Installers of antenna, video and network cable fit crimp-on coaxial connectors by the dozen, often on a ladder or in a cabinet with one hand free. A half-closed ferrule looks finished but pulls off later. They need ratchet crimping pliers: a one-hand tool that will not let go of a ferrule until the crimp is complete, yet can be freed if the connector was put in wrongly.

One tool must close the four common hexagons. The same tool will also be sold with other hexagon sets, which the owner changes with a screwdriver. After long use the owner must be able to restore the crimp's tightness and lock the setting. The tool lives in a tool bag, with some damp and dust, and gets a drop of oil now and then. It is a middle-priced trade tool: cost matters, but not ahead of a sound crimp.

| Item | Target or limit |
|---|---|
| Yearly volume | 50,000 |
| Hexagons, across flats | 8.13, 6.71, 6.48 and 5.38 mm, within 0.05 mm at the end of the crimp |
| Largest ferrule before crimping | 9.5 mm diameter, laid in from the side |
| Closing force on the ferrule | 6 kN in the largest hexagon, the others in proportion to size |
| Hand force, middle of the grip | 300 N at most |
| Handle swing, open to complete | 55° at most |
| Holding | no reopening once the largest ferrule is pinched; at least 5 holding positions, each released by a finger |
| Length | 260 mm at most |
| Mass | 550 g at most |
| Life | 40,000 crimps |

# The design

**What the four hexagons ask of the jaw**

The force falls with hexagon size, but the lever from the jaw pivot grows along the jaw, so the order matters. With the largest hexagon next to the pivot, the centres lie 20.0, 30.4, 39.8 and 48.4 mm out. The moments are then 120, 150, 190 and 192 Nm. In the reverse order the largest would sit about 47 mm out and need 280 Nm. Largest first it is, and 192 Nm is the design load.

**Why plain levers lose**

A single pivot would need handles of 192 Nm / 300 N = 640 mm, against 260 mm for the whole tool. A compound lever of fixed ratio fares better, but not well enough. With the hand 89 mm from its pivot, 300 N gives 27 Nm, so the ratio must be 7.2. A 9.5 mm ferrule is pinched with the jaw still 7.8° open. Closing that alone takes 56° of handle, with nothing left for loading.

A toggle gives fast travel first and force last. The moving handle turns on the jaw at B and pushes through a link against the frame. The toggle line passes 41.5 mm from the jaw pivot, so its force is 192 / 0.0415 = 4.6 kN. At the end the knee is 8° short of straight. The handle then needs 4.6 kN × 19.5 mm × sin 8° = 12.5 Nm, or 140 N at the hand before friction. With oiled pins and the die faces also bearing, I estimate up to 289 N.

The jaw opens 23°. At 21° the land in front of the largest hexagon would leave only 2 × 24.7 × sin 10.5° = 9.0 mm, and a 9.5 mm ferrule would have to be slid in endways. The wider jaw sets the handle's knee arm at 19.5 mm: one of 17.9 mm would need less force, but would take the handle through 61°, against 55° allowed.

**Three layers of sheet**

Forged halves would need slots milled for every moving piece. Plates 2.5 mm thick, blanked from strip, suit 50,000 a year. Two frame plates stand 5.2 mm apart and form the fixed jaw and fixed handle. The moving handle's plates lie in the same two layers. Jaw, link and pawl work between them.

The jaw must be thin at the pivot but open at the nose to hold a die. Flat jaw plates outside the frame would add two layers, 5 mm. Instead, two jaw plates lie face to face at the pivot and step outward by 2.6 mm each at the die seat. Both jaws then offer the same 5.2 mm gap, and one die shape serves both. The price is sideways bending in the step.

Frame and handle plates are C45, hardened to about 45 HRC. The jaw plates are 42CrMo4 at about 50 HRC, bent at 27° with an inside radius of two thicknesses. Bores and die seats are ground after hardening.

**Dies that change with one screw each**

Cutting the hexagons into the jaws would tie each tool to one set. Each die instead has a 5.16 mm tongue between the plates and shoulders on their edges, so the crimp force goes into the edges and not through the screw. One M4 screw clamps both plates on the tongue. A slot 4.04 mm wide holds it closely along the jaw and leaves the shoulders free to settle.

The dies are investment-cast 42CrMo4, with cavities and slot broached in one holding and lands ground after hardening. Each set of lands falls away 0.04 mm from nose to back. The noses touch first, and the sprung jaws bring the faces parallel. I estimate that this leaves the largest and smallest hexagons 0.07 mm open, against 0.05 allowed, so the floor of each of their halves is broached 0.02 mm shallower. The slanted flats, which pinch the ferrule, open by only half of the 0.07 and need no correction.

**Squeezing past first contact**

If the ratchet let go when the dies touched, pin play and stretch would leave the crimp open. I estimate that a full crimp in the outermost hexagon takes up 0.73 mm of toggle, which is 0.73 × 48.4 / 41.5 = 0.85 mm at that hexagon. So the dies touch with the knee 23° short of straight, and the ratchet lets go 15° later. Over those 15° the toggle lengthens from 42.04 to 42.77 mm, the needed 0.73. Just after release, a horn on the link meets the jaw's tail and keeps the knee from going straight.

**A ratchet at the knee**

Teeth between handle and frame would see only the handle's turn. From first catch to die contact that is 22°, while the knee turns 43°. The teeth therefore go on the link, centred on the knee, with the pawl in the moving handle. Ten teeth at 6.2° cover the 43° and the first 12° of preload.

The pawl reaches to 14.7 mm from the knee and the tooth roots lie at 16.1 mm, so it stands as a strut and cannot swing through. It first catches with the dies 2.87 mm apart at the largest hexagon; the 9.5 mm ferrule is pinched at 2.73. A lever on the pawl, sunk between the grips, lifts it clear.

Link and pawl are metal-injection-moulded 42CrMo4, because teeth, spring pegs and lever come out of the mould in one piece.

**Pivots and wear**

The jaw pin carries up to 9.1 kN. At 7 mm it sees 120 MPa in double shear. The toggle pins are 6 mm, with 83 MPa. All are hardened and ground.

The link's lower pivot is an eccentric pin with 0.3 mm throw, set square to the toggle, so it can tighten or loosen. A wheel with 13 notches turns it. The lock screw has four holes, a notch and a quarter apart, which gives 52 settings of at most 0.036 mm each.

**Grips, springs and bought parts**

Both grips are one polypropylene moulding, pushed over the plates until barbs catch in a window. A slot lets the sleeve spread and lets the release lever through. One tension spring opens the tool and a second centres the pawl. Screws, retaining rings and slotted spring pins are bought. The steel is blackened and oiled; there are no seals. Damp and dust are to be tested; if the steel rusts or the pawl sticks, they need plating or a cover.

**Order of assembly**

1. Line up the jaw plates on their pivot pins and pin them together.
2. Build the frame on its far plate: spacers, jaw, link, eccentric pin, return spring, near plate; rivet.
3. Add the handle plates round pawl and pawl spring; rivet.
4. Fit wheel and rings.
5. Fit the dies, shut them on a gauge plug and tighten their screws.
6. Set the wheel by a trial crimp, lock it, and push on the grips.

**Check against the brief**

| Target | Verdict |
|---|---|
| 50,000 a year | Processes chosen for it; cost still to be worked out |
| Hexagons within 0.05 mm | Not shown yet: by estimate the middle two end 0.02 open, the largest and smallest 0.07 − 2 × 0.02 = 0.03 between the floors and 0.07 / 2 = 0.035 between the slanted flats; the tolerances of broaching, grinding and lining up must be added up, and fit in the 0.015 left |
| 9.5 mm ferrule, from the side | Met: with the jaw 23° open, the land in front of the largest hexagon leaves 2 × 24.7 × sin 11.5° = 9.8 mm |
| 6 kN, others in proportion | To be tested; the load path is sized for it |
| 300 N | To be tested; 289 N estimated with oiled pins, over 300 if they run dry, so they need a low-friction coating and the sum redone with it |
| 55° swing | Met: the toggle's triangle gives 46° to die contact and 8° more to release, 46 + 8 = 54° |
| One-hand use | To be tried: fully open, the grips are about 112 mm across at the middle; if small hands can't span that, the swing must shrink |
| No reopening once pinched | To be tested: the first tooth catches only 0.1 mm of die gap before the pinch, which the wheel's tight end uses up (0.3 × 20.0 / 41.5 = 0.14 mm); the link's teeth must start earlier |
| 5 positions, finger release | Ten positions; release missed in part, as the last three teeth need a blade on the lever, the grips then being too close for a finger; it must reach out beside them, to be lifted by finger on all ten, and its room to swing must still be checked |
| 260 mm | Met, 230 mm |
| 550 g | Met, 490 g |
| 40,000 crimps | To be tested |
| Other hexagon sets | Met in part: one screw per die, but each tool and set must be sold with the gauge plug that lines up the halves, not in the model yet |
| Adjustable and locked | Met, 0.3 mm each way; the endurance test must show that this covers the wear |

The jaw's step is the weakest place: I estimate 940 MPa there, against 990 MPa allowable for 50,000 cycles. An estimate can err by more than that 5%, so the stress must be calculated in detail before release, and the plates deepened there if the margin fails. First samples need an endurance test. The wheel's tight end is for worn tools; on a new one it would raise the hand force to about 436 N and shorten life. The pawl locks only after it has centred, so the tool must be let open fully between crimps. The instructions must say both.

To the buyer: the model that follows does not yet contain the changes asked for in the table: the lever that reaches out beside the grips, the earlier teeth, the pins' coating and the gauge plug. These hold up the model's release.

design.py (build123d, millimetres) builds the pieces and their assembly, and ends with product, the parts list, where each made piece names the folder of its shop programs. Its other words: bodies: what moves as one, the first standing still; joins: how the copies of a body hold; joints: a tree, each at 0 in the pose drawn; holds_by: the pair that keeps a setting, or hand, or load; flexible: thin and springy; stops: copies that meet at the end of a range; loops: pins that close a linkage; followers: pushed along until they touch; springs: their two ends; order: each copy with the way it comes from, and how far; show: about six seconds of the product at work; stands: false if it is held, hung or bolted down; yearly: how many are made in a year; spec: the ratings, loads, sizes and flows of such a product.

FILE: design.py
from math import acos, asin, atan2, cos, degrees, dist, radians, sin, tan

from build123d import *


def polar(centre, radius, angle):
    return centre[0] + radius * cos(radians(angle)), centre[1] + radius * sin(radians(angle))


def turned(corner, angle, origin=(0, 0)):
    """A point or rounded corner, given on axes that stand at origin and are turned by angle."""
    return *polar(polar(origin, corner[0], angle), corner[1], angle + 90), *corner[2:]


def heading(start, end):
    return degrees(atan2(end[1] - start[1], end[0] - start[0]))


def angle_between(a, b, opposite):
    return degrees(acos((a * a + b * b - opposite * opposite) / (2 * a * b)))


# Plates are drawn about the jaw pivot; outlines are corners as x, y and radius.
T = 2.5
GAP = 5.2  # between the frame plates, and between the handle plates
FACE = GAP / 2 + T
MID_Z = 10  # the tool's middle plane above the floor
STEP_X, STEP_ANGLE, STEP_R = -9.3, 27, 2 * T  # the step in the jaw plates, as steep as the strip bends

# Pivots
A = (0, 0)  # frame to jaw
B = (30.5, 31)  # jaw to handle
C = (43.13, 16.14)  # handle to link: the knee
D = (50.5, -6)  # eccentric pin in the frame
THROW, THROW_ANGLE = 0.3, 205  # square to the toggle: the middle of the adjustment
E = polar(D, THROW, THROW_ANGLE)  # link on the eccentric
MAIN_D, TOGGLE_D = 7, 6
CAM_D, JOURNAL_D = 8.5, 10
FIT, PLAY = 0.04, 0.2  # of ground pins in ground bores; of what is moulded, headed or punched
PIN_END, PIN_CHAMFER = 8, 0.6
MAIN_GROOVE, GROOVE, GROOVE_W = 6, 5, 0.75  # for DIN 6799 rings 6 and 5
RING_OUTSIDE, RING_T, RING_Z = {MAIN_GROOVE: 12, GROOVE: 11}, 0.7, FACE + 0.15
JAW_OPEN = 23  # far enough to lay a 9.5 ferrule in from the side, and for the pawl to swing back beyond the first tooth


def linkage(jaw):
    """How far handle and link have turned when the jaw has."""
    b = turned(B, jaw)
    arm = heading(b, E) + angle_between(dist(B, C), dist(b, E), dist(C, E))
    return arm - heading(B, C), heading(E, polar(b, dist(B, C), arm)) - heading(E, C)


HANDLE_OPEN, LINK_OPEN = linkage(-JAW_OPEN)

# Dies
HEXAGONS = (8.13, 6.71, 6.48, 5.38)  # coaxial hex crimps of 0.320, 0.264, 0.255 and 0.212 in across flats
FLOOR_LIFTS = (0.02, 0, 0, 0.02)  # shallower floors where the squeeze leaves the hexagon most open; the slanted flats stay
DIE_BACK, DIE_LIP, DIE_NOSE, LAND = -13.5, -50.7, -55, 1.8
CAVITY_X = [DIE_BACK - LAND * (i + 1) - (sum(HEXAGONS[:i]) + flats / 2) / cos(radians(30)) for i, flats in enumerate(HEXAGONS)]
LAND_RAKE = 0.04  # lands and hexagons fall away from nose to back: the noses touch first, and the sprung jaws shut parallel
LAND_ANGLE = heading((DIE_NOSE, 0), (DIE_BACK, LAND_RAKE))
CAVITIES = [polar((DIE_NOSE, 0), x - DIE_NOSE, LAND_ANGLE) for x in CAVITY_X]
SEAT_Y, JAW_NOSE, NOSE_ROUND = 7.5, -50, 1.5
DIE = [(DIE_BACK, -1), (DIE_BACK, SEAT_Y, 2.5), (DIE_LIP, SEAT_Y, 1.5), (DIE_LIP, 12.3, 0.4), (DIE_NOSE, 8.7, 1.5), (DIE_NOSE, -1)]
TONGUE_T, TONGUE_FRONT, TONGUE_BACK = GAP - FIT, -48, -19
TONGUE = [(TONGUE_BACK + 1, SEAT_Y - 1), (TONGUE_BACK + 1, SEAT_Y), (TONGUE_BACK, SEAT_Y, 0.6), (TONGUE_BACK, 11.5, 3), (-28, 18, 3), (-39, 18, 3),
          (TONGUE_FRONT, 11.5, 3), (TONGUE_FRONT, SEAT_Y, 0.6), (TONGUE_FRONT - 1, SEAT_Y), (TONGUE_FRONT - 1, SEAT_Y - 1)]
RELIEF_W, RELIEF_DEPTH = 1.5, 0.6  # run-out for grinding the tongue
# A die screw's thread is in the near plate, so that it clamps both plates on the tongue.
DIE_SCREW, DIE_SCREW_D, DIE_SCREW_L, DIE_SCREW_HOLE = (-33.5, 13), 4, 10, 4.3  # the heads, on the far face
# The tongue's slot fits the screw along the jaw, which registers the half hexagons, and lets the shoulders settle on the seat.
DIE_SLOT_W, DIE_SLOT_L = DIE_SCREW_D + FIT, 4.6
FRAME_SCREW = (DIE_SCREW[0], -DIE_SCREW[1])

# Grips, on their own axes: x along the inner side, y outward. Sections are x, slant, inner y, outer y and half height.
FIXED_GRIP, FIXED_ANGLE = (67, 2.7), -3
OVERTRAVEL = 8.5  # the moving handle stands so many degrees short of home, as rigid dies touch before the tool is stretched
MOVING_GRIP, MOVING_ANGLE = turned((36.5, -22.5), OVERTRAVEL, B), 4.5 + OVERTRAVEL
COLLAR = [(-0.5, 0.48, 0.3, 33.8, 9.3), (0.3, 0.48, -0.3, 34.6, MID_Z), (5, 0.3, -0.3, 31, MID_Z), (6, 0.3, 0.3, 28.8, 8.6)]
SLEEVE = [(2, 0.4, 0, 30.5, 9.2), (14, 0.25, 0, 26.8, 9.1), (26, 0.1, 0, 24.2, 9), (39, 0, 0, 22.2, 8.8), (53, 0, 0, 19.2, 8.4),
          (66, 0, 0, 17, 8.2), (79, 0, 0, 16.4, 8.2), (90, 0, 0, 16.8, 8.3), (97, 0, 0, 17.8, 8.5), (101.5, 0, 0, 18.6, 8.6),
          (104.5, 0, 0.6, 18.2, 8.1), (106.7, 0, 2.5, 16.2, 6.5), (108, 0, 5.2, 13.4, 4), (108.5, 0, 7.8, 10.8, 1.4)]
COLLAR_FULL, SLEEVE_FULL = 0.9, 0.65  # how square the palm side is
SLOT_END, SLOT_W, LIP_X, LIP_R = 71, 5.8, 2.5, 9
WINDOW_X, WINDOW_END, WINDOW_W = 26, 35.5, 10.4
MOUTH_X, CORE_END, CORE_DRAFT = -22, 105, 0.009
TANG_SHOULDER, TANG_WAIST, TANG_END = (10, 22.5), (60, 13.2), (84, 12.2)  # the plates' outer edge in the grip
TANG_RIVET = (54, 8.5)
# The barbs pass under the thinned lips, spread the slit sleeve on two long ramps, and catch behind the lips in the window.
BARB_Y = 0.9
LIP_RELIEF, RAMP_X = 1.1, 10
RIB_Y, RIB_R, RIB_BITE = (5, 20), 1, 0.1  # crush ribs along the drafted room hold the plates' faces right up to the mouth


def tang_inner(x):
    return 2 + CORE_DRAFT * x


def core_height(x):
    return FACE + CORE_DRAFT * (TANG_END[0] - x)


def on_fixed(corner):
    return turned((corner[0], -corner[1], *corner[2:]), FIXED_ANGLE, FIXED_GRIP)


def on_moving(corner):
    return turned(corner, MOVING_ANGLE, MOVING_GRIP)


# Rooms in a grip as x, inner y, outer y and half height: for the plates, to thin the palm side, for the barbs
PLATE_ROOM = [(x, tang_inner(x), y, core_height(x)) for x, y in ((MOUTH_X, 29.5), TANG_SHOULDER, TANG_WAIST, TANG_END, (CORE_END, 11.9))]
CROWN_ROOM = [(x, 6, y, core_height(x) - 2.3) for x, y in ((MOUTH_X, 33), (10, 23.3), (39, 19.3), (66, 14.7), (CORE_END, 14.2))]
BARB_ROOM = [(x, tang_inner(x) - LIP_RELIEF, 4, core_height(x) if x < WINDOW_X else GAP / 2) for x in (MOUTH_X, RAMP_X, WINDOW_X + 1)]

# Spacer rivets and ISO 8752 spring pins
TIE_D, ANCHOR_D = 3.5, 3
OVERSIZE, SPRING_PIN_WALL = 0.3, {ANCHOR_D: 0.6, TIE_D: 0.75}
RIVET_HEAD, RIVET_CROWN = 4.4, 0.2
RIVET_D, SPACER_D = 3, 5.5
STOP_RIVET, FRAME_ANCHOR = (5.5, -13.5), (-1.5, -24)
JAW_PINS = [(0, 24.5), (18.5, 17)]
FRAME_RIVETS = [STOP_RIVET, on_fixed((0, 16)), on_fixed(TANG_RIVET)]

# Plate outlines. The tang's two barbs stand in the grip's window.
TANG = [(*TANG_SHOULDER, 30), (*TANG_WAIST, 10), (*TANG_END, 2), (TANG_END[0], tang_inner(TANG_END[0]), 2),
        (WINDOW_END, tang_inner(WINDOW_END), 1.3), (WINDOW_END - 1.7, BARB_Y, 1.5), (WINDOW_X + 4.5, 2.8, 4),
        (WINDOW_X, BARB_Y - 0.1, 0.5), (WINDOW_X, 3.2, 0.6), (WINDOW_X - 6, tang_inner(WINDOW_X - 6), 4)]
FRAME = [(JAW_NOSE, -SEAT_Y, NOSE_ROUND), (JAW_NOSE, -12.7, 2), (-34.5, -24, 5), (-1.5, -29.7, 8), on_fixed((-10, 26.3, 30)),
         *map(on_fixed, TANG), on_fixed((-8.5, tang_inner(-8.5), 4)), (51.5, 6.3, 10), (43, 2.3, 10), (14.3, 2.3, 14),
         (4.3, 11, 9.5), (-8.2, 11, 9.3), (-9.6, -0.7, 2), (-12.8, -0.7, 1.3), (-12.8, -SEAT_Y, 3)]
HANDLE = [(20, 30.5, 8), on_moving((-31, tang_inner(-31), 4)), *map(on_moving, TANG[::-1]), on_moving((-12, 24.6, 10)), (27, 40.7, 8)]
JAW_FRONT = [(-37.5, 23, 5), (JAW_NOSE, 14.7, 2.5), (JAW_NOSE, SEAT_Y, NOSE_ROUND)]
EYE_R = 9.2
THROAT_TOP, THROAT_FOOT = (-13.5, SEAT_Y, 3), (-EYE_R, 3, 6)  # between them the throat runs straight, so that no notch lies in the step's lower bend
JAW_TAIL_X = 38
SPUR_ANGLE = heading(A, STOP_RIVET) + degrees(asin(SPACER_D / 2 / dist(A, STOP_RIVET))) + JAW_OPEN  # the spur ends the opening
JAW_BACK = [THROAT_FOOT,
            (-EYE_R, -EYE_R, 9), (2.5, -EYE_R, 4), (*polar(A, 10, SPUR_ANGLE), 1.5), (*polar(A, 18.5, SPUR_ANGLE), 2),
            (19, 1.2, 10), (32.8, 14.2, 2.5),
            (32.8, 20.6, 5), (JAW_TAIL_X, 25.1, 6), (JAW_TAIL_X, 40.2, 7.3)]

# Ratchet. The pawl stands as a strut in the teeth. The first tooth catches before a 9.5 ferrule is nipped; the dies touch in the last but two.
# The last two teeth and the ledge behind them are the preload: the pawl swings free only 15 degrees of the knee later, 8 short of straight.
# That drives the toggle 0.73 further, which takes up the pins' play (0.19) and the stretch of a full crimp in the outermost hexagon (0.53).
TEETH, PRELOAD_TEETH, TOOTH_PITCH, TOOTH_LEAN, LEDGE_ANGLE = 10, 2, 6.2, 2, 2.3
ROOT_R, TIP_R, LEDGE_R, TOOTH_ROUND = 16.1, 16.9, 16.3, 0.2
LINK_T = GAP - 2 * PLAY  # of link and pawl
PAWL_R, PAWL_ANGLE, HUB_R = 23.5, 5 + OVERTRAVEL, 5
NOSE_L, NOSE_W, NOSE_R, NOSE_FLANKS = 8.8, 1.2, 0.25, (-14, 20)
LUG_L, LUG_W, LUG_TOP, PEG_D = 8, 3.6, -0.6, 2.4
LEVER_L, LEVER_W, LEVER_ANGLE = 15.5, 5, -58  # it stays clear of the frame plates to the end of the squeeze
PAWL_LIFT = 12  # degrees by which the lever lifts it clear of the teeth
PAWL = polar(C, PAWL_R, PAWL_ANGLE)
HANDLE_RIVETS = [PAWL, on_moving(TANG_RIVET)]
PAWL_TILT = angle_between(NOSE_L, PAWL_R, ROOT_R)
LAST_TOOTH = PAWL_ANGLE + angle_between(PAWL_R, ROOT_R, NOSE_L) - PRELOAD_TEETH * TOOTH_PITCH
RACK = [(*polar(C, radius, LAST_TOOTH + i * TOOTH_PITCH + lean), TOOTH_ROUND)
        for i in range(TEETH) for radius, lean in ((ROOT_R, 0), (TIP_R, TOOTH_LEAN))]
HORN_X = JAW_TAIL_X + 3.9  # just after the pawl has let go, the horn meets the jaw's tail and takes the rest of the squeeze
LINK = [(35.1, 19.1, 7), (44.6, -14.2, 7.5), (60.1, -14.2, 7), (55.3, 9, 8), (56.1, 17.7, 1.3),
        (*polar(C, LEDGE_R, LAST_TOOTH - LEDGE_ANGLE), TOOTH_ROUND), *RACK, (*polar(C, TIP_R - 0.3, LAST_TOOTH + (TEETH - 0.5) * TOOTH_PITCH), 0.4),
        (45.4, 29.5, 1), (HORN_X, 29.5, 1.2), (HORN_X, 23.5, 3)]

# Tension springs, each hooked round a peg and an anchor pin: one pulls the link's foot forward and opens the tool,
# the other points the pawl at the knee
SPRING_D, HOOK_L = 5, 6
RETURN_WIRE, PAWL_WIRE = 0.85, 0.5
FOOT, PEG, HANDLE_ANCHOR = polar(E, 12, -72), polar(PAWL, LUG_L, PAWL_ANGLE - PAWL_TILT), polar(PAWL, 33, PAWL_ANGLE)


def hooks(peg, anchor, wire):
    angle = heading(peg, anchor)
    return polar(peg, -PEG_D / 2 - wire, angle), polar(anchor, (ANCHOR_D + OVERSIZE) / 2 + wire, angle)


RETURN_HOOKS, PAWL_HOOKS = hooks(FOOT, FRAME_ANCHOR, RETURN_WIRE), hooks(PEG, HANDLE_ANCHOR, PAWL_WIRE)

# Adjusting wheel on the far face, keyed to the eccentric pin and locked by a screw in one of its notches.
# The screw has four holes, a notch and a quarter apart, so that the wheel locks at every quarter notch: 0.036 of the toggle
WHEEL_R, WHEEL_T, FLATS, KEY_PLAY = 9.5, 1.5, 6, 0.1
NOTCHES, NOTCH_W, NOTCH_R = 13, 2.7, 9.3
LOCK_HOLES = [polar(D, NOTCH_R + PLAY / 2, THROW_ANGLE + i * 1.25 * 360 / NOTCHES) for i in (-1, 0, 1, 2)]
LOCK_SCREW, LOCK_SCREW_D, LOCK_SCREW_L = LOCK_HOLES[1], 2.5, 4
ECCENTRIC_END = PIN_END + WHEEL_T


def outline(corners):
    with BuildSketch(mode=Mode.PRIVATE) as sketch:
        Polygon(*[corner[:2] for corner in corners], align=None)
        for x, y, radius in (corner for corner in corners if len(corner) == 3):
            fillet(sketch.vertices().sort_by_distance((x, y, 0))[0], radius)
    return sketch.sketch


def pierced(corners, holes):
    with BuildSketch(mode=Mode.PRIVATE) as sketch:
        add(outline(corners))
        for place, diameter in holes:
            with Locations(place):
                Circle(diameter / 2, mode=Mode.SUBTRACT)
    return sketch.sketch


def plate(corners, holes, rivets=(), countersunk=()):
    """A flat plate from z = 0 to T; its rivet holes are countersunk at the given heights."""
    with BuildPart() as part:
        extrude(pierced(corners, holes), T, dir=(0, 0, 1))
        for z in countersunk:
            with Locations([Location((*place, z), (0 if z else 180, 0, 0)) for place in rivets]):
                CounterSinkHole(RIVET_D / 2, RIVET_HEAD / 2, T, 90)
    return part.part


def make_near_frame_plate():
    return plate(FRAME, [(A, MAIN_D), (D, MAIN_D), (FRAME_ANCHOR, ANCHOR_D), (FRAME_SCREW, DIE_SCREW_D)], FRAME_RIVETS, [T])


def make_far_frame_plate():
    holes = [(A, MAIN_D), (D, JOURNAL_D), (FRAME_ANCHOR, ANCHOR_D), (FRAME_SCREW, DIE_SCREW_HOLE), *((hole, LOCK_SCREW_D) for hole in LOCK_HOLES)]
    return plate(FRAME, holes, FRAME_RIVETS, [0])


def make_handle_plate():
    return plate(HANDLE, [(B, TOGGLE_D), (C, TOGGLE_D), (HANDLE_ANCHOR, ANCHOR_D)], HANDLE_RIVETS, [0, T])


def jaw_plate(side, screw_hole):
    """The nose steps out by half the gap, to take the die's tongue. In the step the throat's edge leans with the sheet."""
    rise, bend_r, reach = GAP / 2, STEP_R + T / 2, 60
    foot = STEP_X - bend_r * tan(radians(STEP_ANGLE / 2))
    middle = [(reach, T / 2), (foot, T / 2), (foot - rise / tan(radians(STEP_ANGLE)), T / 2 + rise), (-reach, T / 2 + rise)]
    holes = [(A, MAIN_D), (B, TOGGLE_D), (DIE_SCREW, screw_hole), *((pin, TIE_D) for pin in JAW_PINS)]
    with BuildPart() as part:
        with BuildSketch(Plane.XZ):
            with BuildLine():
                FilletPolyline(*[(x, side * z) for x, z in middle], radius=bend_r)
                offset(amount=T / 2)
            make_face()
        extrude(amount=reach, both=True)
        for z in (0, FACE):
            lean = (z - FACE / 2) * tan(radians(STEP_ANGLE))
            with BuildSketch(Plane.XY.offset(side * z)):
                add(outline([*JAW_FRONT, (THROAT_TOP[0] + lean, *THROAT_TOP[1:]), *JAW_BACK]))
        loft(ruled=True, mode=Mode.INTERSECT)
        for place, diameter in holes:
            with Locations(place):
                Hole(diameter / 2)
    return part.part


def make_near_jaw_plate():
    return jaw_plate(1, DIE_SCREW_D)


def make_far_jaw_plate():
    return jaw_plate(-1, DIE_SCREW_HOLE)


def make_die(stock=0, cavity_stock=0):
    """Half of each hexagon; the casting carries stock on lands and tongue, and in the cavities."""
    with BuildPart() as part:
        with BuildSketch():
            add(outline(DIE))
            for centre, flats, lift in zip(CAVITIES, HEXAGONS, FLOOR_LIFTS):
                right, left = (polar(centre, (flats / 2 - cavity_stock) / cos(radians(30)), angle) for angle in (60, 120))
                along = lift / sin(radians(60))
                Polygon(polar(right, 0.7 * flats, -60), polar(right, along, -60), polar(left, along, -120), polar(left, 0.7 * flats, -120),
                        align=None, mode=Mode.SUBTRACT)
        extrude(amount=FACE, both=True)
        with BuildSketch():
            add(outline(TONGUE))
            if not stock:
                with Locations(DIE_SCREW):
                    SlotOverall(DIE_SLOT_L, DIE_SLOT_W, rotation=90, mode=Mode.SUBTRACT)
        extrude(amount=TONGUE_T / 2 + stock, both=True)
        with BuildSketch(Plane.YZ.offset(TONGUE_FRONT - 1)):
            with Locations([(SEAT_Y + RELIEF_W / 2, side * (TONGUE_T / 2 - RELIEF_DEPTH + 1)) for side in (1, -1)]):
                RectangleRounded(RELIEF_W, 2, 0.55)
        extrude(amount=TONGUE_BACK - TONGUE_FRONT + 2, mode=Mode.SUBTRACT)
        split(bisect_by=Plane((DIE_NOSE, -stock, 0), z_dir=(*polar(A, 1, LAND_ANGLE + 90), 0)))
    return part.part


def lug(root, peg):
    """A thin arm with a peg, for a spring's hook."""
    with BuildPart(mode=Mode.PRIVATE) as part:
        with BuildSketch(Plane.XY.offset(LUG_TOP)):
            SlotCenterPoint(polar(root, dist(root, peg) / 2, heading(root, peg)), peg, LUG_W)
        extrude(amount=-LINK_T / 2 - LUG_TOP)
        with Locations(peg):
            Cylinder(PEG_D / 2, LINK_T)
    return part.part


def make_link(stock=0):
    with BuildPart() as part:
        extrude(outline(LINK), LINK_T / 2, both=True)
        add(lug(E, FOOT))
        for place, diameter in ((C, TOGGLE_D), (E, CAM_D)):
            with Locations(place):
                Hole(diameter / 2 - stock)
    return part.part


def make_pawl():
    """Nose toward -x, its end flat on the tooth; a peg for the spring opposite, and the release lever."""
    low, high = NOSE_FLANKS
    tip = (-NOSE_L, 0)
    heel = polar(tip, NOSE_W, heading(*RACK[2 * PRELOAD_TEETH:][:2]) - PAWL_ANGLE + PAWL_TILT)
    with BuildPart() as part:
        with BuildSketch() as sketch:
            add(outline([(*tip, NOSE_R), polar(tip, NOSE_L, low), polar(heel, NOSE_L, high), (*heel, NOSE_R)]))
            with Locations(polar(A, LEVER_L / 2, LEVER_ANGLE)):
                SlotOverall(LEVER_L, LEVER_W, rotation=LEVER_ANGLE)
            Circle(HUB_R)
            fillet([corner for corner in sketch.vertices() if abs(Vector(corner).length - HUB_R) < 1e-3 and abs(corner.Y) > 1e-3], 1)
        extrude(amount=LINK_T / 2, both=True)
        add(lug(A, (LUG_L, 0)))
        Hole((SPACER_D + PLAY) / 2)
    return part.part


def revolved(profile):
    """A round piece about z, from its corners as radius and z."""
    with BuildPart(mode=Mode.PRIVATE) as part:
        with BuildSketch(Plane.XZ):
            Polygon((0, profile[0][1]), *profile, (0, profile[-1][1]), align=None)
        revolve(axis=Axis.Z)
    return part.part


def mirrored(profile):
    return [(x, -y, *radius) for x, y, *radius in profile[::-1]]


def pin_end(hole, groove, extra=0):
    """The profile of a pin from its ring groove outward."""
    radius, z, end = (hole - FIT) / 2, RING_Z + extra, PIN_END + extra
    return [(radius, z), (groove / 2, z), (groove / 2, z + GROOVE_W), (radius, z + GROOVE_W), (radius, end - PIN_CHAMFER), (radius - PIN_CHAMFER, end)]


def make_jaw_pin():
    end = pin_end(MAIN_D, MAIN_GROOVE)
    return revolved(mirrored(end) + end)


def make_toggle_pin():
    end = pin_end(TOGGLE_D, GROOVE)
    return revolved(mirrored(end) + end)


def make_eccentric_pin():
    """Its diameters fall toward the near face, so that it goes in from the far one."""
    shank, journal = (MAIN_D - FIT) / 2, (JOURNAL_D - FIT) / 2
    collar = [(shank, -FACE), (journal, -FACE), (journal, -GAP / 2), (shank, -GAP / 2)]
    with BuildPart() as part:
        add(revolved(mirrored(pin_end(MAIN_D, GROOVE, WHEEL_T)) + collar + pin_end(MAIN_D, GROOVE)))
        with BuildSketch(Plane.XY.offset(-GAP / 2)):
            with Locations((THROW, 0)):
                Circle((CAM_D - FIT) / 2)
        extrude(amount=GAP - PLAY)
        with BuildSketch(Plane.XY.offset(-FACE)):
            Rectangle(JOURNAL_D, JOURNAL_D)
            Rectangle(JOURNAL_D, FLATS - KEY_PLAY, mode=Mode.SUBTRACT)
        extrude(amount=FACE - ECCENTRIC_END, mode=Mode.SUBTRACT)
    return part.part


def make_adjusting_wheel():
    with BuildPart() as part:
        with BuildSketch():
            Circle(WHEEL_R)
            with PolarLocations(NOTCH_R, NOTCHES):
                Circle(NOTCH_W / 2, mode=Mode.SUBTRACT)
        extrude(amount=WHEEL_T)
        fillet(part.edges().filter_by(Axis.Z).filter_by(lambda edge: dist(A, tuple(edge.center())[:2]) > NOTCH_R), WHEEL_T / 2)
        with BuildSketch():
            Circle((MAIN_D + KEY_PLAY) / 2)
            Rectangle(2 * MAIN_D, FLATS, mode=Mode.INTERSECT)
        extrude(amount=WHEEL_T, mode=Mode.SUBTRACT)
    return part.part

def make_spacer_rivet():
    """As set: each end is upset until it fills its hole and countersink, and stays a little proud."""
    end = [(SPACER_D / 2, GAP / 2), (RIVET_D / 2, GAP / 2), (RIVET_D / 2, FACE - (RIVET_HEAD - RIVET_D) / 2),
           (RIVET_HEAD / 2, FACE), (RIVET_HEAD / 2 - RIVET_CROWN, FACE + RIVET_CROWN)]
    return revolved(mirrored(end) + end)


def tension_spring(wire, length):
    with BuildPart() as part:
        with BuildSketch(Plane.XY.offset(HOOK_L)):
            Circle(SPRING_D / 2)
            Circle(SPRING_D / 2 - wire, mode=Mode.SUBTRACT)
        extrude(amount=length - 2 * HOOK_L)
        with BuildSketch(Plane.XZ):
            with Locations((0, length / 2)):
                SlotOverall(length, SPRING_D - FIT, rotation=90)
                SlotOverall(length - 2 * wire, SPRING_D - FIT - 2 * wire, rotation=90, mode=Mode.SUBTRACT)
                Rectangle(2 * SPRING_D, length - 2 * (HOOK_L + wire), mode=Mode.SUBTRACT)
        extrude(amount=wire / 2, both=True)
    return part.part


def make_return_spring():
    return tension_spring(RETURN_WIRE, dist(*RETURN_HOOKS))


def make_pawl_spring():
    return tension_spring(PAWL_WIRE, dist(*PAWL_HOOKS))

def grip_section(x, slant, inner, outer, height, full):
    """Flat on the inner side, crowned, round toward the palm, with draft from the middle plane."""
    crown, draft = (inner + outer) / 2, 0.03 * height
    points = [(inner, 0), (inner + 0.55 * draft, 0.55 * height), (inner + draft, 0.95 * height), (inner + 3 * draft, height),
              (crown, height), (outer - (1 - full) * height, height), (outer - draft, full * height), (outer, 0)]
    with BuildLine(mode=Mode.PRIVATE) as section:
        for side in (1, -1):
            half = [(x - slant * y, y, side * z) for y, z in points]
            Line(half[:2])
            Bezier(half[1:5])
            Bezier(half[4:])
    return Face(section.wire())


def grip_body():
    with BuildPart(mode=Mode.PRIVATE) as part:
        loft([grip_section(*row, SLEEVE_FULL) for row in SLEEVE])
        loft([grip_section(*row, COLLAR_FULL) for row in COLLAR], ruled=True)
    return part.part


def grip_core():
    with BuildPart(mode=Mode.PRIVATE) as part:
        for room in (PLATE_ROOM, CROWN_ROOM, BARB_ROOM):
            for x, inner, outer, height in room:
                with BuildSketch(Plane.YZ.offset(x)):
                    with Locations(((inner + outer) / 2, 0)):
                        Rectangle(outer - inner, 2 * height)
            loft(ruled=True)
        with BuildSketch(Plane.YZ.offset(MOUTH_X)):
            with Locations([(y, side * (FACE - RIB_BITE + RIB_R)) for y in RIB_Y for side in (1, -1)]):
                Circle(RIB_R)
        extrude(amount=CORE_END - MOUTH_X, mode=Mode.SUBTRACT)
    return part.part


def grip_slot(reach=1):
    """The slot for the release lever, its lips rounded at the mouth, and the window for the barbs, from reach outside the inner side."""
    lip = [(MOUTH_X, WINDOW_W / 2), (LIP_X, WINDOW_W / 2), (LIP_X + 3, SLOT_W / 2, LIP_R), (SLOT_END, SLOT_W / 2)]
    with BuildPart(mode=Mode.PRIVATE) as part:
        with BuildSketch(Plane.XZ.offset(reach)):
            add(outline(mirrored(lip) + lip))
            with Locations(((WINDOW_X + WINDOW_END) / 2, 0)):
                Rectangle(WINDOW_END - WINDOW_X, WINDOW_W)
        extrude(amount=-reach - 4)
    return part.part


def make_grip():
    with BuildPart() as part:
        add(grip_body())
        add(grip_core(), mode=Mode.SUBTRACT)
        add(grip_slot(), mode=Mode.SUBTRACT)
    return part.part


def make_spring_pin(size, length):
    """ISO 8752, at its free diameter; the hole closes it down."""
    radius = (size + OVERSIZE) / 2
    with BuildPart() as part:
        Cylinder(radius, length)
        chamfer(part.edges().filter_by(GeomType.CIRCLE), 0.3)
        Hole(radius - SPRING_PIN_WALL[size])
        Box(size, 0.9, length, align=(Align.MIN, Align.CENTER, Align.CENTER), mode=Mode.SUBTRACT)
    return part.part


def make_ring(groove):
    """DIN 6799: it bears in its groove with three lugs and opens toward +x."""
    outside, mouth = RING_OUTSIDE[groove] / 2, 0.42 * groove
    jaw = [(0, mouth), (0.3 * groove, mouth), (outside, 1.7 * mouth)]
    with BuildPart() as part:
        with BuildSketch(mode=Mode.PRIVATE) as reliefs:
            Circle(outside - 1.9)
            Rectangle(2 * outside, 0.4 * groove, mode=Mode.SUBTRACT)
            Rectangle(outside, 2 * outside, align=(Align.MIN, Align.CENTER), mode=Mode.SUBTRACT)
        with BuildSketch():
            Circle(outside)
            Circle(groove / 2, mode=Mode.SUBTRACT)
            add(reliefs.sketch, mode=Mode.SUBTRACT)
            Polygon(*mirrored(jaw)[::-1], *jaw[::-1], align=None, mode=Mode.SUBTRACT)
        extrude(amount=RING_T)
    return part.part


def make_screw(diameter, length, head_d, head_h):
    """ISO 7045 pan head with a cross recess."""
    with BuildPart() as part:
        Cylinder(head_d / 2, head_h, align=(Align.CENTER, Align.CENTER, Align.MIN))
        fillet(part.edges().sort_by(Axis.Z)[-1], 0.55 * head_h)
        Cylinder(diameter / 2, length, align=(Align.CENTER, Align.CENTER, Align.MAX))
        chamfer(part.edges().sort_by(Axis.Z)[0], 0.12 * diameter)
        with BuildSketch(Plane.XY.offset(head_h)):
            Rectangle(diameter, diameter / 4)
            Rectangle(diameter / 4, diameter)
        extrude(amount=-0.6 * head_h, mode=Mode.SUBTRACT)
    return part.part


def at(place, z=0, angle=0, flip=False):
    return Location((*place, MID_Z + z)) * Rotation(0, 0, angle) * Rotation(180 * flip, 0, 0)


def hooked(ends):
    return at(ends[0], angle=heading(*ends) + 90) * Rotation(90, 0, 0)


MAIN_RING_ANGLE, RING_ANGLE, WHEEL_RING_ANGLE = 190, 235, THROW_ANGLE + 90  # the way each ring opens

if __name__ == "__main__":
    handle_plate, die, grip = make_handle_plate(), make_die(), make_grip()
    toggle_pin, rivet, main_ring, ring = make_toggle_pin(), make_spacer_rivet(), make_ring(MAIN_GROOVE), make_ring(GROOVE)
    short_pin, long_pin, die_screw = make_spring_pin(TIE_D, 5), make_spring_pin(ANCHOR_D, 10), make_screw(DIE_SCREW_D, DIE_SCREW_L, 8, 3.1)
    assembly = Compound(children=[
        at(A, GAP / 2) * make_near_frame_plate(),  # Near frame plate-1
        at(A, -FACE) * make_far_frame_plate(),  # Far frame plate-1
        at(A) * make_near_jaw_plate(),  # Near jaw plate-1
        at(A) * make_far_jaw_plate(),  # Far jaw plate-1
        *[at(A, z) * handle_plate for z in (GAP / 2, -FACE)],  # Handle plate
        at(A) * make_link(),  # Link-1
        at(A, flip=True) * die,  # Die-1
        at(A) * die,  # Die-2
        *[at(place, -FACE, flip=True) * die_screw for place in (FRAME_SCREW, DIE_SCREW)],  # Die screw
        at(A) * make_jaw_pin(),  # Jaw pin-1
        *[at(place) * toggle_pin for place in (B, C)],  # Toggle pin
        at(D, angle=THROW_ANGLE) * make_eccentric_pin(),  # Eccentric pin-1
        at(D, -FACE - WHEEL_T, THROW_ANGLE) * make_adjusting_wheel(),  # Adjusting wheel-1
        at(LOCK_SCREW, -FACE - WHEEL_T, flip=True) * make_screw(LOCK_SCREW_D, LOCK_SCREW_L, 5, 2.1),  # Lock screw-1
        *[at(A, side * RING_Z, MAIN_RING_ANGLE, side < 0) * main_ring for side in (1, -1)],  # Jaw pin ring
        *[at(place, side * RING_Z, RING_ANGLE, side < 0) * ring for place in (B, C) for side in (1, -1)],  # Ring
        at(D, RING_Z, RING_ANGLE) * ring,  # Ring-5
        at(D, -RING_Z - WHEEL_T, WHEEL_RING_ANGLE, True) * ring,  # Ring-6
        *[at(place) * rivet for place in FRAME_RIVETS + HANDLE_RIVETS],  # Spacer rivet
        *[at(place) * short_pin for place in JAW_PINS],  # Short spring pin
        *[at(place, angle=-90) * long_pin for place in (FRAME_ANCHOR, HANDLE_ANCHOR)],  # Long spring pin
        at(PAWL, angle=PAWL_ANGLE - PAWL_TILT) * make_pawl(),  # Pawl-1
        hooked(PAWL_HOOKS) * make_pawl_spring(),  # Pawl spring-1
        hooked(RETURN_HOOKS) * make_return_spring(),  # Return spring-1
        at(FIXED_GRIP, angle=FIXED_ANGLE, flip=True) * grip,  # Grip-1
        at(MOVING_GRIP, angle=MOVING_ANGLE) * grip,  # Grip-2
    ])

BLACK = "blackened steel"
UP, DOWN = [0, 0, 1], [0, 0, -1]
SHUT, OPEN = 0, -HANDLE_OPEN - JAW_OPEN  # the handle's turn on the jaw; squeezing counts up
CRIMP_N, HAND_N = 6000, 300  # in the largest hexagon, and in the others by their size; at the middle of the grip
CRIMP_MOMENT = max(CRIMP_N * flats / HEXAGONS[0] * -x for x, flats in zip(CAVITY_X, HEXAGONS))  # the outermost hexagon takes the most


def made(material, *names, finish=BLACK, **more):
    return {name: {"folder": name.lower().replace(" ", "_"), "material": material, "finish": finish, **more} for name in names}


def copies(name, *numbers):
    return [f"{name}-{number}" for number in numbers]


def joined(firsts, seconds, how):
    return [[first, second, how] for first in firsts for second in seconds]


def put(names, side=UP, travel=25):
    return {"put": names, "from": side, "travel": travel}


def way(angle):
    return [*polar(A, 1, angle), 0]


def point(place):
    return [*place, MID_Z]


FRAME_PLATES, JAW_PLATES = ["Near frame plate-1", "Far frame plate-1"], ["Near jaw plate-1", "Far jaw plate-1"]
HANDLE_PLATES = copies("Handle plate", 1, 2)
product = {
    "name": "Ratchet crimping pliers",
    "yearly": 50000,
    "pieces": {
        **made("steel C45", "Near frame plate", "Far frame plate", "Handle plate", "Adjusting wheel"),
        **made("alloy steel 42CrMo4", "Near jaw plate", "Far jaw plate", "Die", "Link", "Pawl", "Jaw pin", "Toggle pin", "Eccentric pin"),
        **made("bolt steel 23MnB4", "Spacer rivet", set=True),
        **made("spring steel", "Return spring", "Pawl spring"),
        **made("PP", "Grip", finish="#e9ca40 plastic"),
        "Die screw": {"bought": "ISO7045 M4x10", "finish": BLACK},  # bought with a locking patch
        "Lock screw": {"bought": "ISO7045 M2.5x4", "finish": BLACK},  # bought with a locking patch
        "Jaw pin ring": {"bought": "DIN6799 6", "finish": BLACK},
        "Ring": {"bought": "DIN6799 5", "finish": BLACK},
        "Short spring pin": {"bought": "slotted spring pin ISO 8752 3.5 x 5", "material": "spring steel", "flexible": True, "finish": BLACK},
        "Long spring pin": {"bought": "slotted spring pin ISO 8752 3 x 10", "material": "spring steel", "flexible": True, "finish": BLACK},
    },
    "bodies": {
        "frame": [],
        "jaw": [*JAW_PLATES, "Die-2", "Die screw-2", *copies("Short spring pin", 1, 2)],
        "handle": [*HANDLE_PLATES, *copies("Toggle pin", 1, 2), *copies("Ring", 1, 2, 3, 4), *copies("Spacer rivet", 4, 5),
                   "Long spring pin-2", "Pawl spring-1", "Grip-2"],
        "link": ["Link-1"],
        "pawl": ["Pawl-1"],
    },
    "joins": [
        *joined(copies("Spacer rivet", 1, 2, 3), FRAME_PLATES, "stake"), *joined(copies("Spacer rivet", 4, 5), HANDLE_PLATES, "stake"),
        *joined(copies("Short spring pin", 1, 2), JAW_PLATES, "press"),
        *joined(["Long spring pin-1"], FRAME_PLATES, "press"), *joined(["Long spring pin-2"], HANDLE_PLATES, "press"),
        *joined(["Grip-1"], FRAME_PLATES, "snap"), *joined(["Grip-2"], HANDLE_PLATES, "snap"),
    ],
    "joints": [
        {"name": "jaw", "type": "hinge", "on": "frame", "moves": "jaw", "at": point(A), "axis": UP, "range": [-JAW_OPEN, 0]},
        {"name": "handle", "type": "hinge", "on": "jaw", "moves": "handle", "at": point(B), "axis": DOWN, "range": [OPEN, SHUT]},
        # The pawl holds the knee only against opening, over its last 43 degrees; before that it is out of the teeth
        {"name": "knee", "type": "hinge", "on": "handle", "moves": "link", "at": point(C), "axis": UP,
         "range": [LINK_OPEN - HANDLE_OPEN, 0], "holds_by": ["Pawl-1", "Link-1"]},
        {"name": "pawl", "type": "hinge", "on": "handle", "moves": "pawl", "at": point(PAWL), "axis": DOWN, "range": [-PAWL_TILT, PAWL_LIFT]},
    ],
    "loops": [{"between": ["frame", "link"], "at": point(E), "axis": UP}],
    "stops": [{"joint": "handle", "at": SHUT, "between": ["Die-2", "Die-1"]},
              {"joint": "handle", "at": OPEN, "between": ["Near jaw plate-1", "Spacer rivet-1"]}],
    "followers": [{"joint": "pawl", "between": ["Pawl-1", "Link-1"], "toward": -1}],
    "springs": [{"copy": "Return spring-1", "from": ["link", point(RETURN_HOOKS[0])], "to": ["frame", point(RETURN_HOOKS[1])]},
                {"copy": "Pawl spring-1", "from": ["pawl", point(PAWL_HOOKS[0])], "to": ["handle", point(PAWL_HOOKS[1])]}],
    "order": [
        # Each pair of plates is lined up on its pivot pins before it is pinned or riveted.
        {"group": "jaw", "steps": [{"put": ["Far jaw plate-1"]}, put(["Jaw pin-1", "Toggle pin-1"]), put(["Near jaw plate-1"]),
                                   put(copies("Short spring pin", 1, 2))]},
        {"put": ["Far frame plate-1"]}, put([*copies("Spacer rivet", 1, 2, 3), "Long spring pin-1"]),
        put(["@jaw"]), put(["Link-1"]), put(["Eccentric pin-1"], DOWN), put(["Return spring-1"]), put(["Near frame plate-1"]),
        put(["Handle plate-2"], DOWN), put(["Toggle pin-2", *copies("Spacer rivet", 4, 5), "Long spring pin-2"]),
        put(["Pawl-1"]), put(["Pawl spring-1"]), put(["Handle plate-1"]), put(["Adjusting wheel-1"], DOWN),
        put(copies("Jaw pin ring", 1, 2), way(MAIN_RING_ANGLE + 180), 12), put(copies("Ring", 1, 2, 3, 4, 5), way(RING_ANGLE + 180), 10),
        put(["Ring-6"], way(WHEEL_RING_ANGLE + 180), 12),
        # The die screws are tightened with the dies shut on a gauge plug. Then the wheel is set by a trial crimp, and locked.
        put(["Die-1"], way(180), 45), put(["Die-2"], way(180), 45), put(copies("Die screw", 1, 2), DOWN), put(["Lock screw-1"], DOWN),
        put(["Grip-1"], way(FIXED_ANGLE), 110), put(["Grip-2"], way(MOVING_ANGLE), 110),
    ],
    "show": [{"move": {"pawl": PAWL_LIFT}, "seconds": 0.5}, {"move": {"pawl": PAWL_LIFT, "handle": OPEN}, "seconds": 1.3},
             {"move": {"pawl": -PAWL_TILT}, "seconds": 0.5}, {"move": {"handle": SHUT}, "seconds": 3.7}],
    "stands": False,  # held in the hand
    "spec": {
        "size": [230, 86, 20], "grams": 490,
        # The crimp loads only the last third of the travel, and reaches this moment at its very end; the rest runs free
        "work": [{"drive": "handle", "by": "hand", "out": "jaw", "travel": JAW_OPEN, "newtons": CRIMP_MOMENT}],
        "loads": [{"joint": "handle", "newtons": HAND_N}],
    },
}
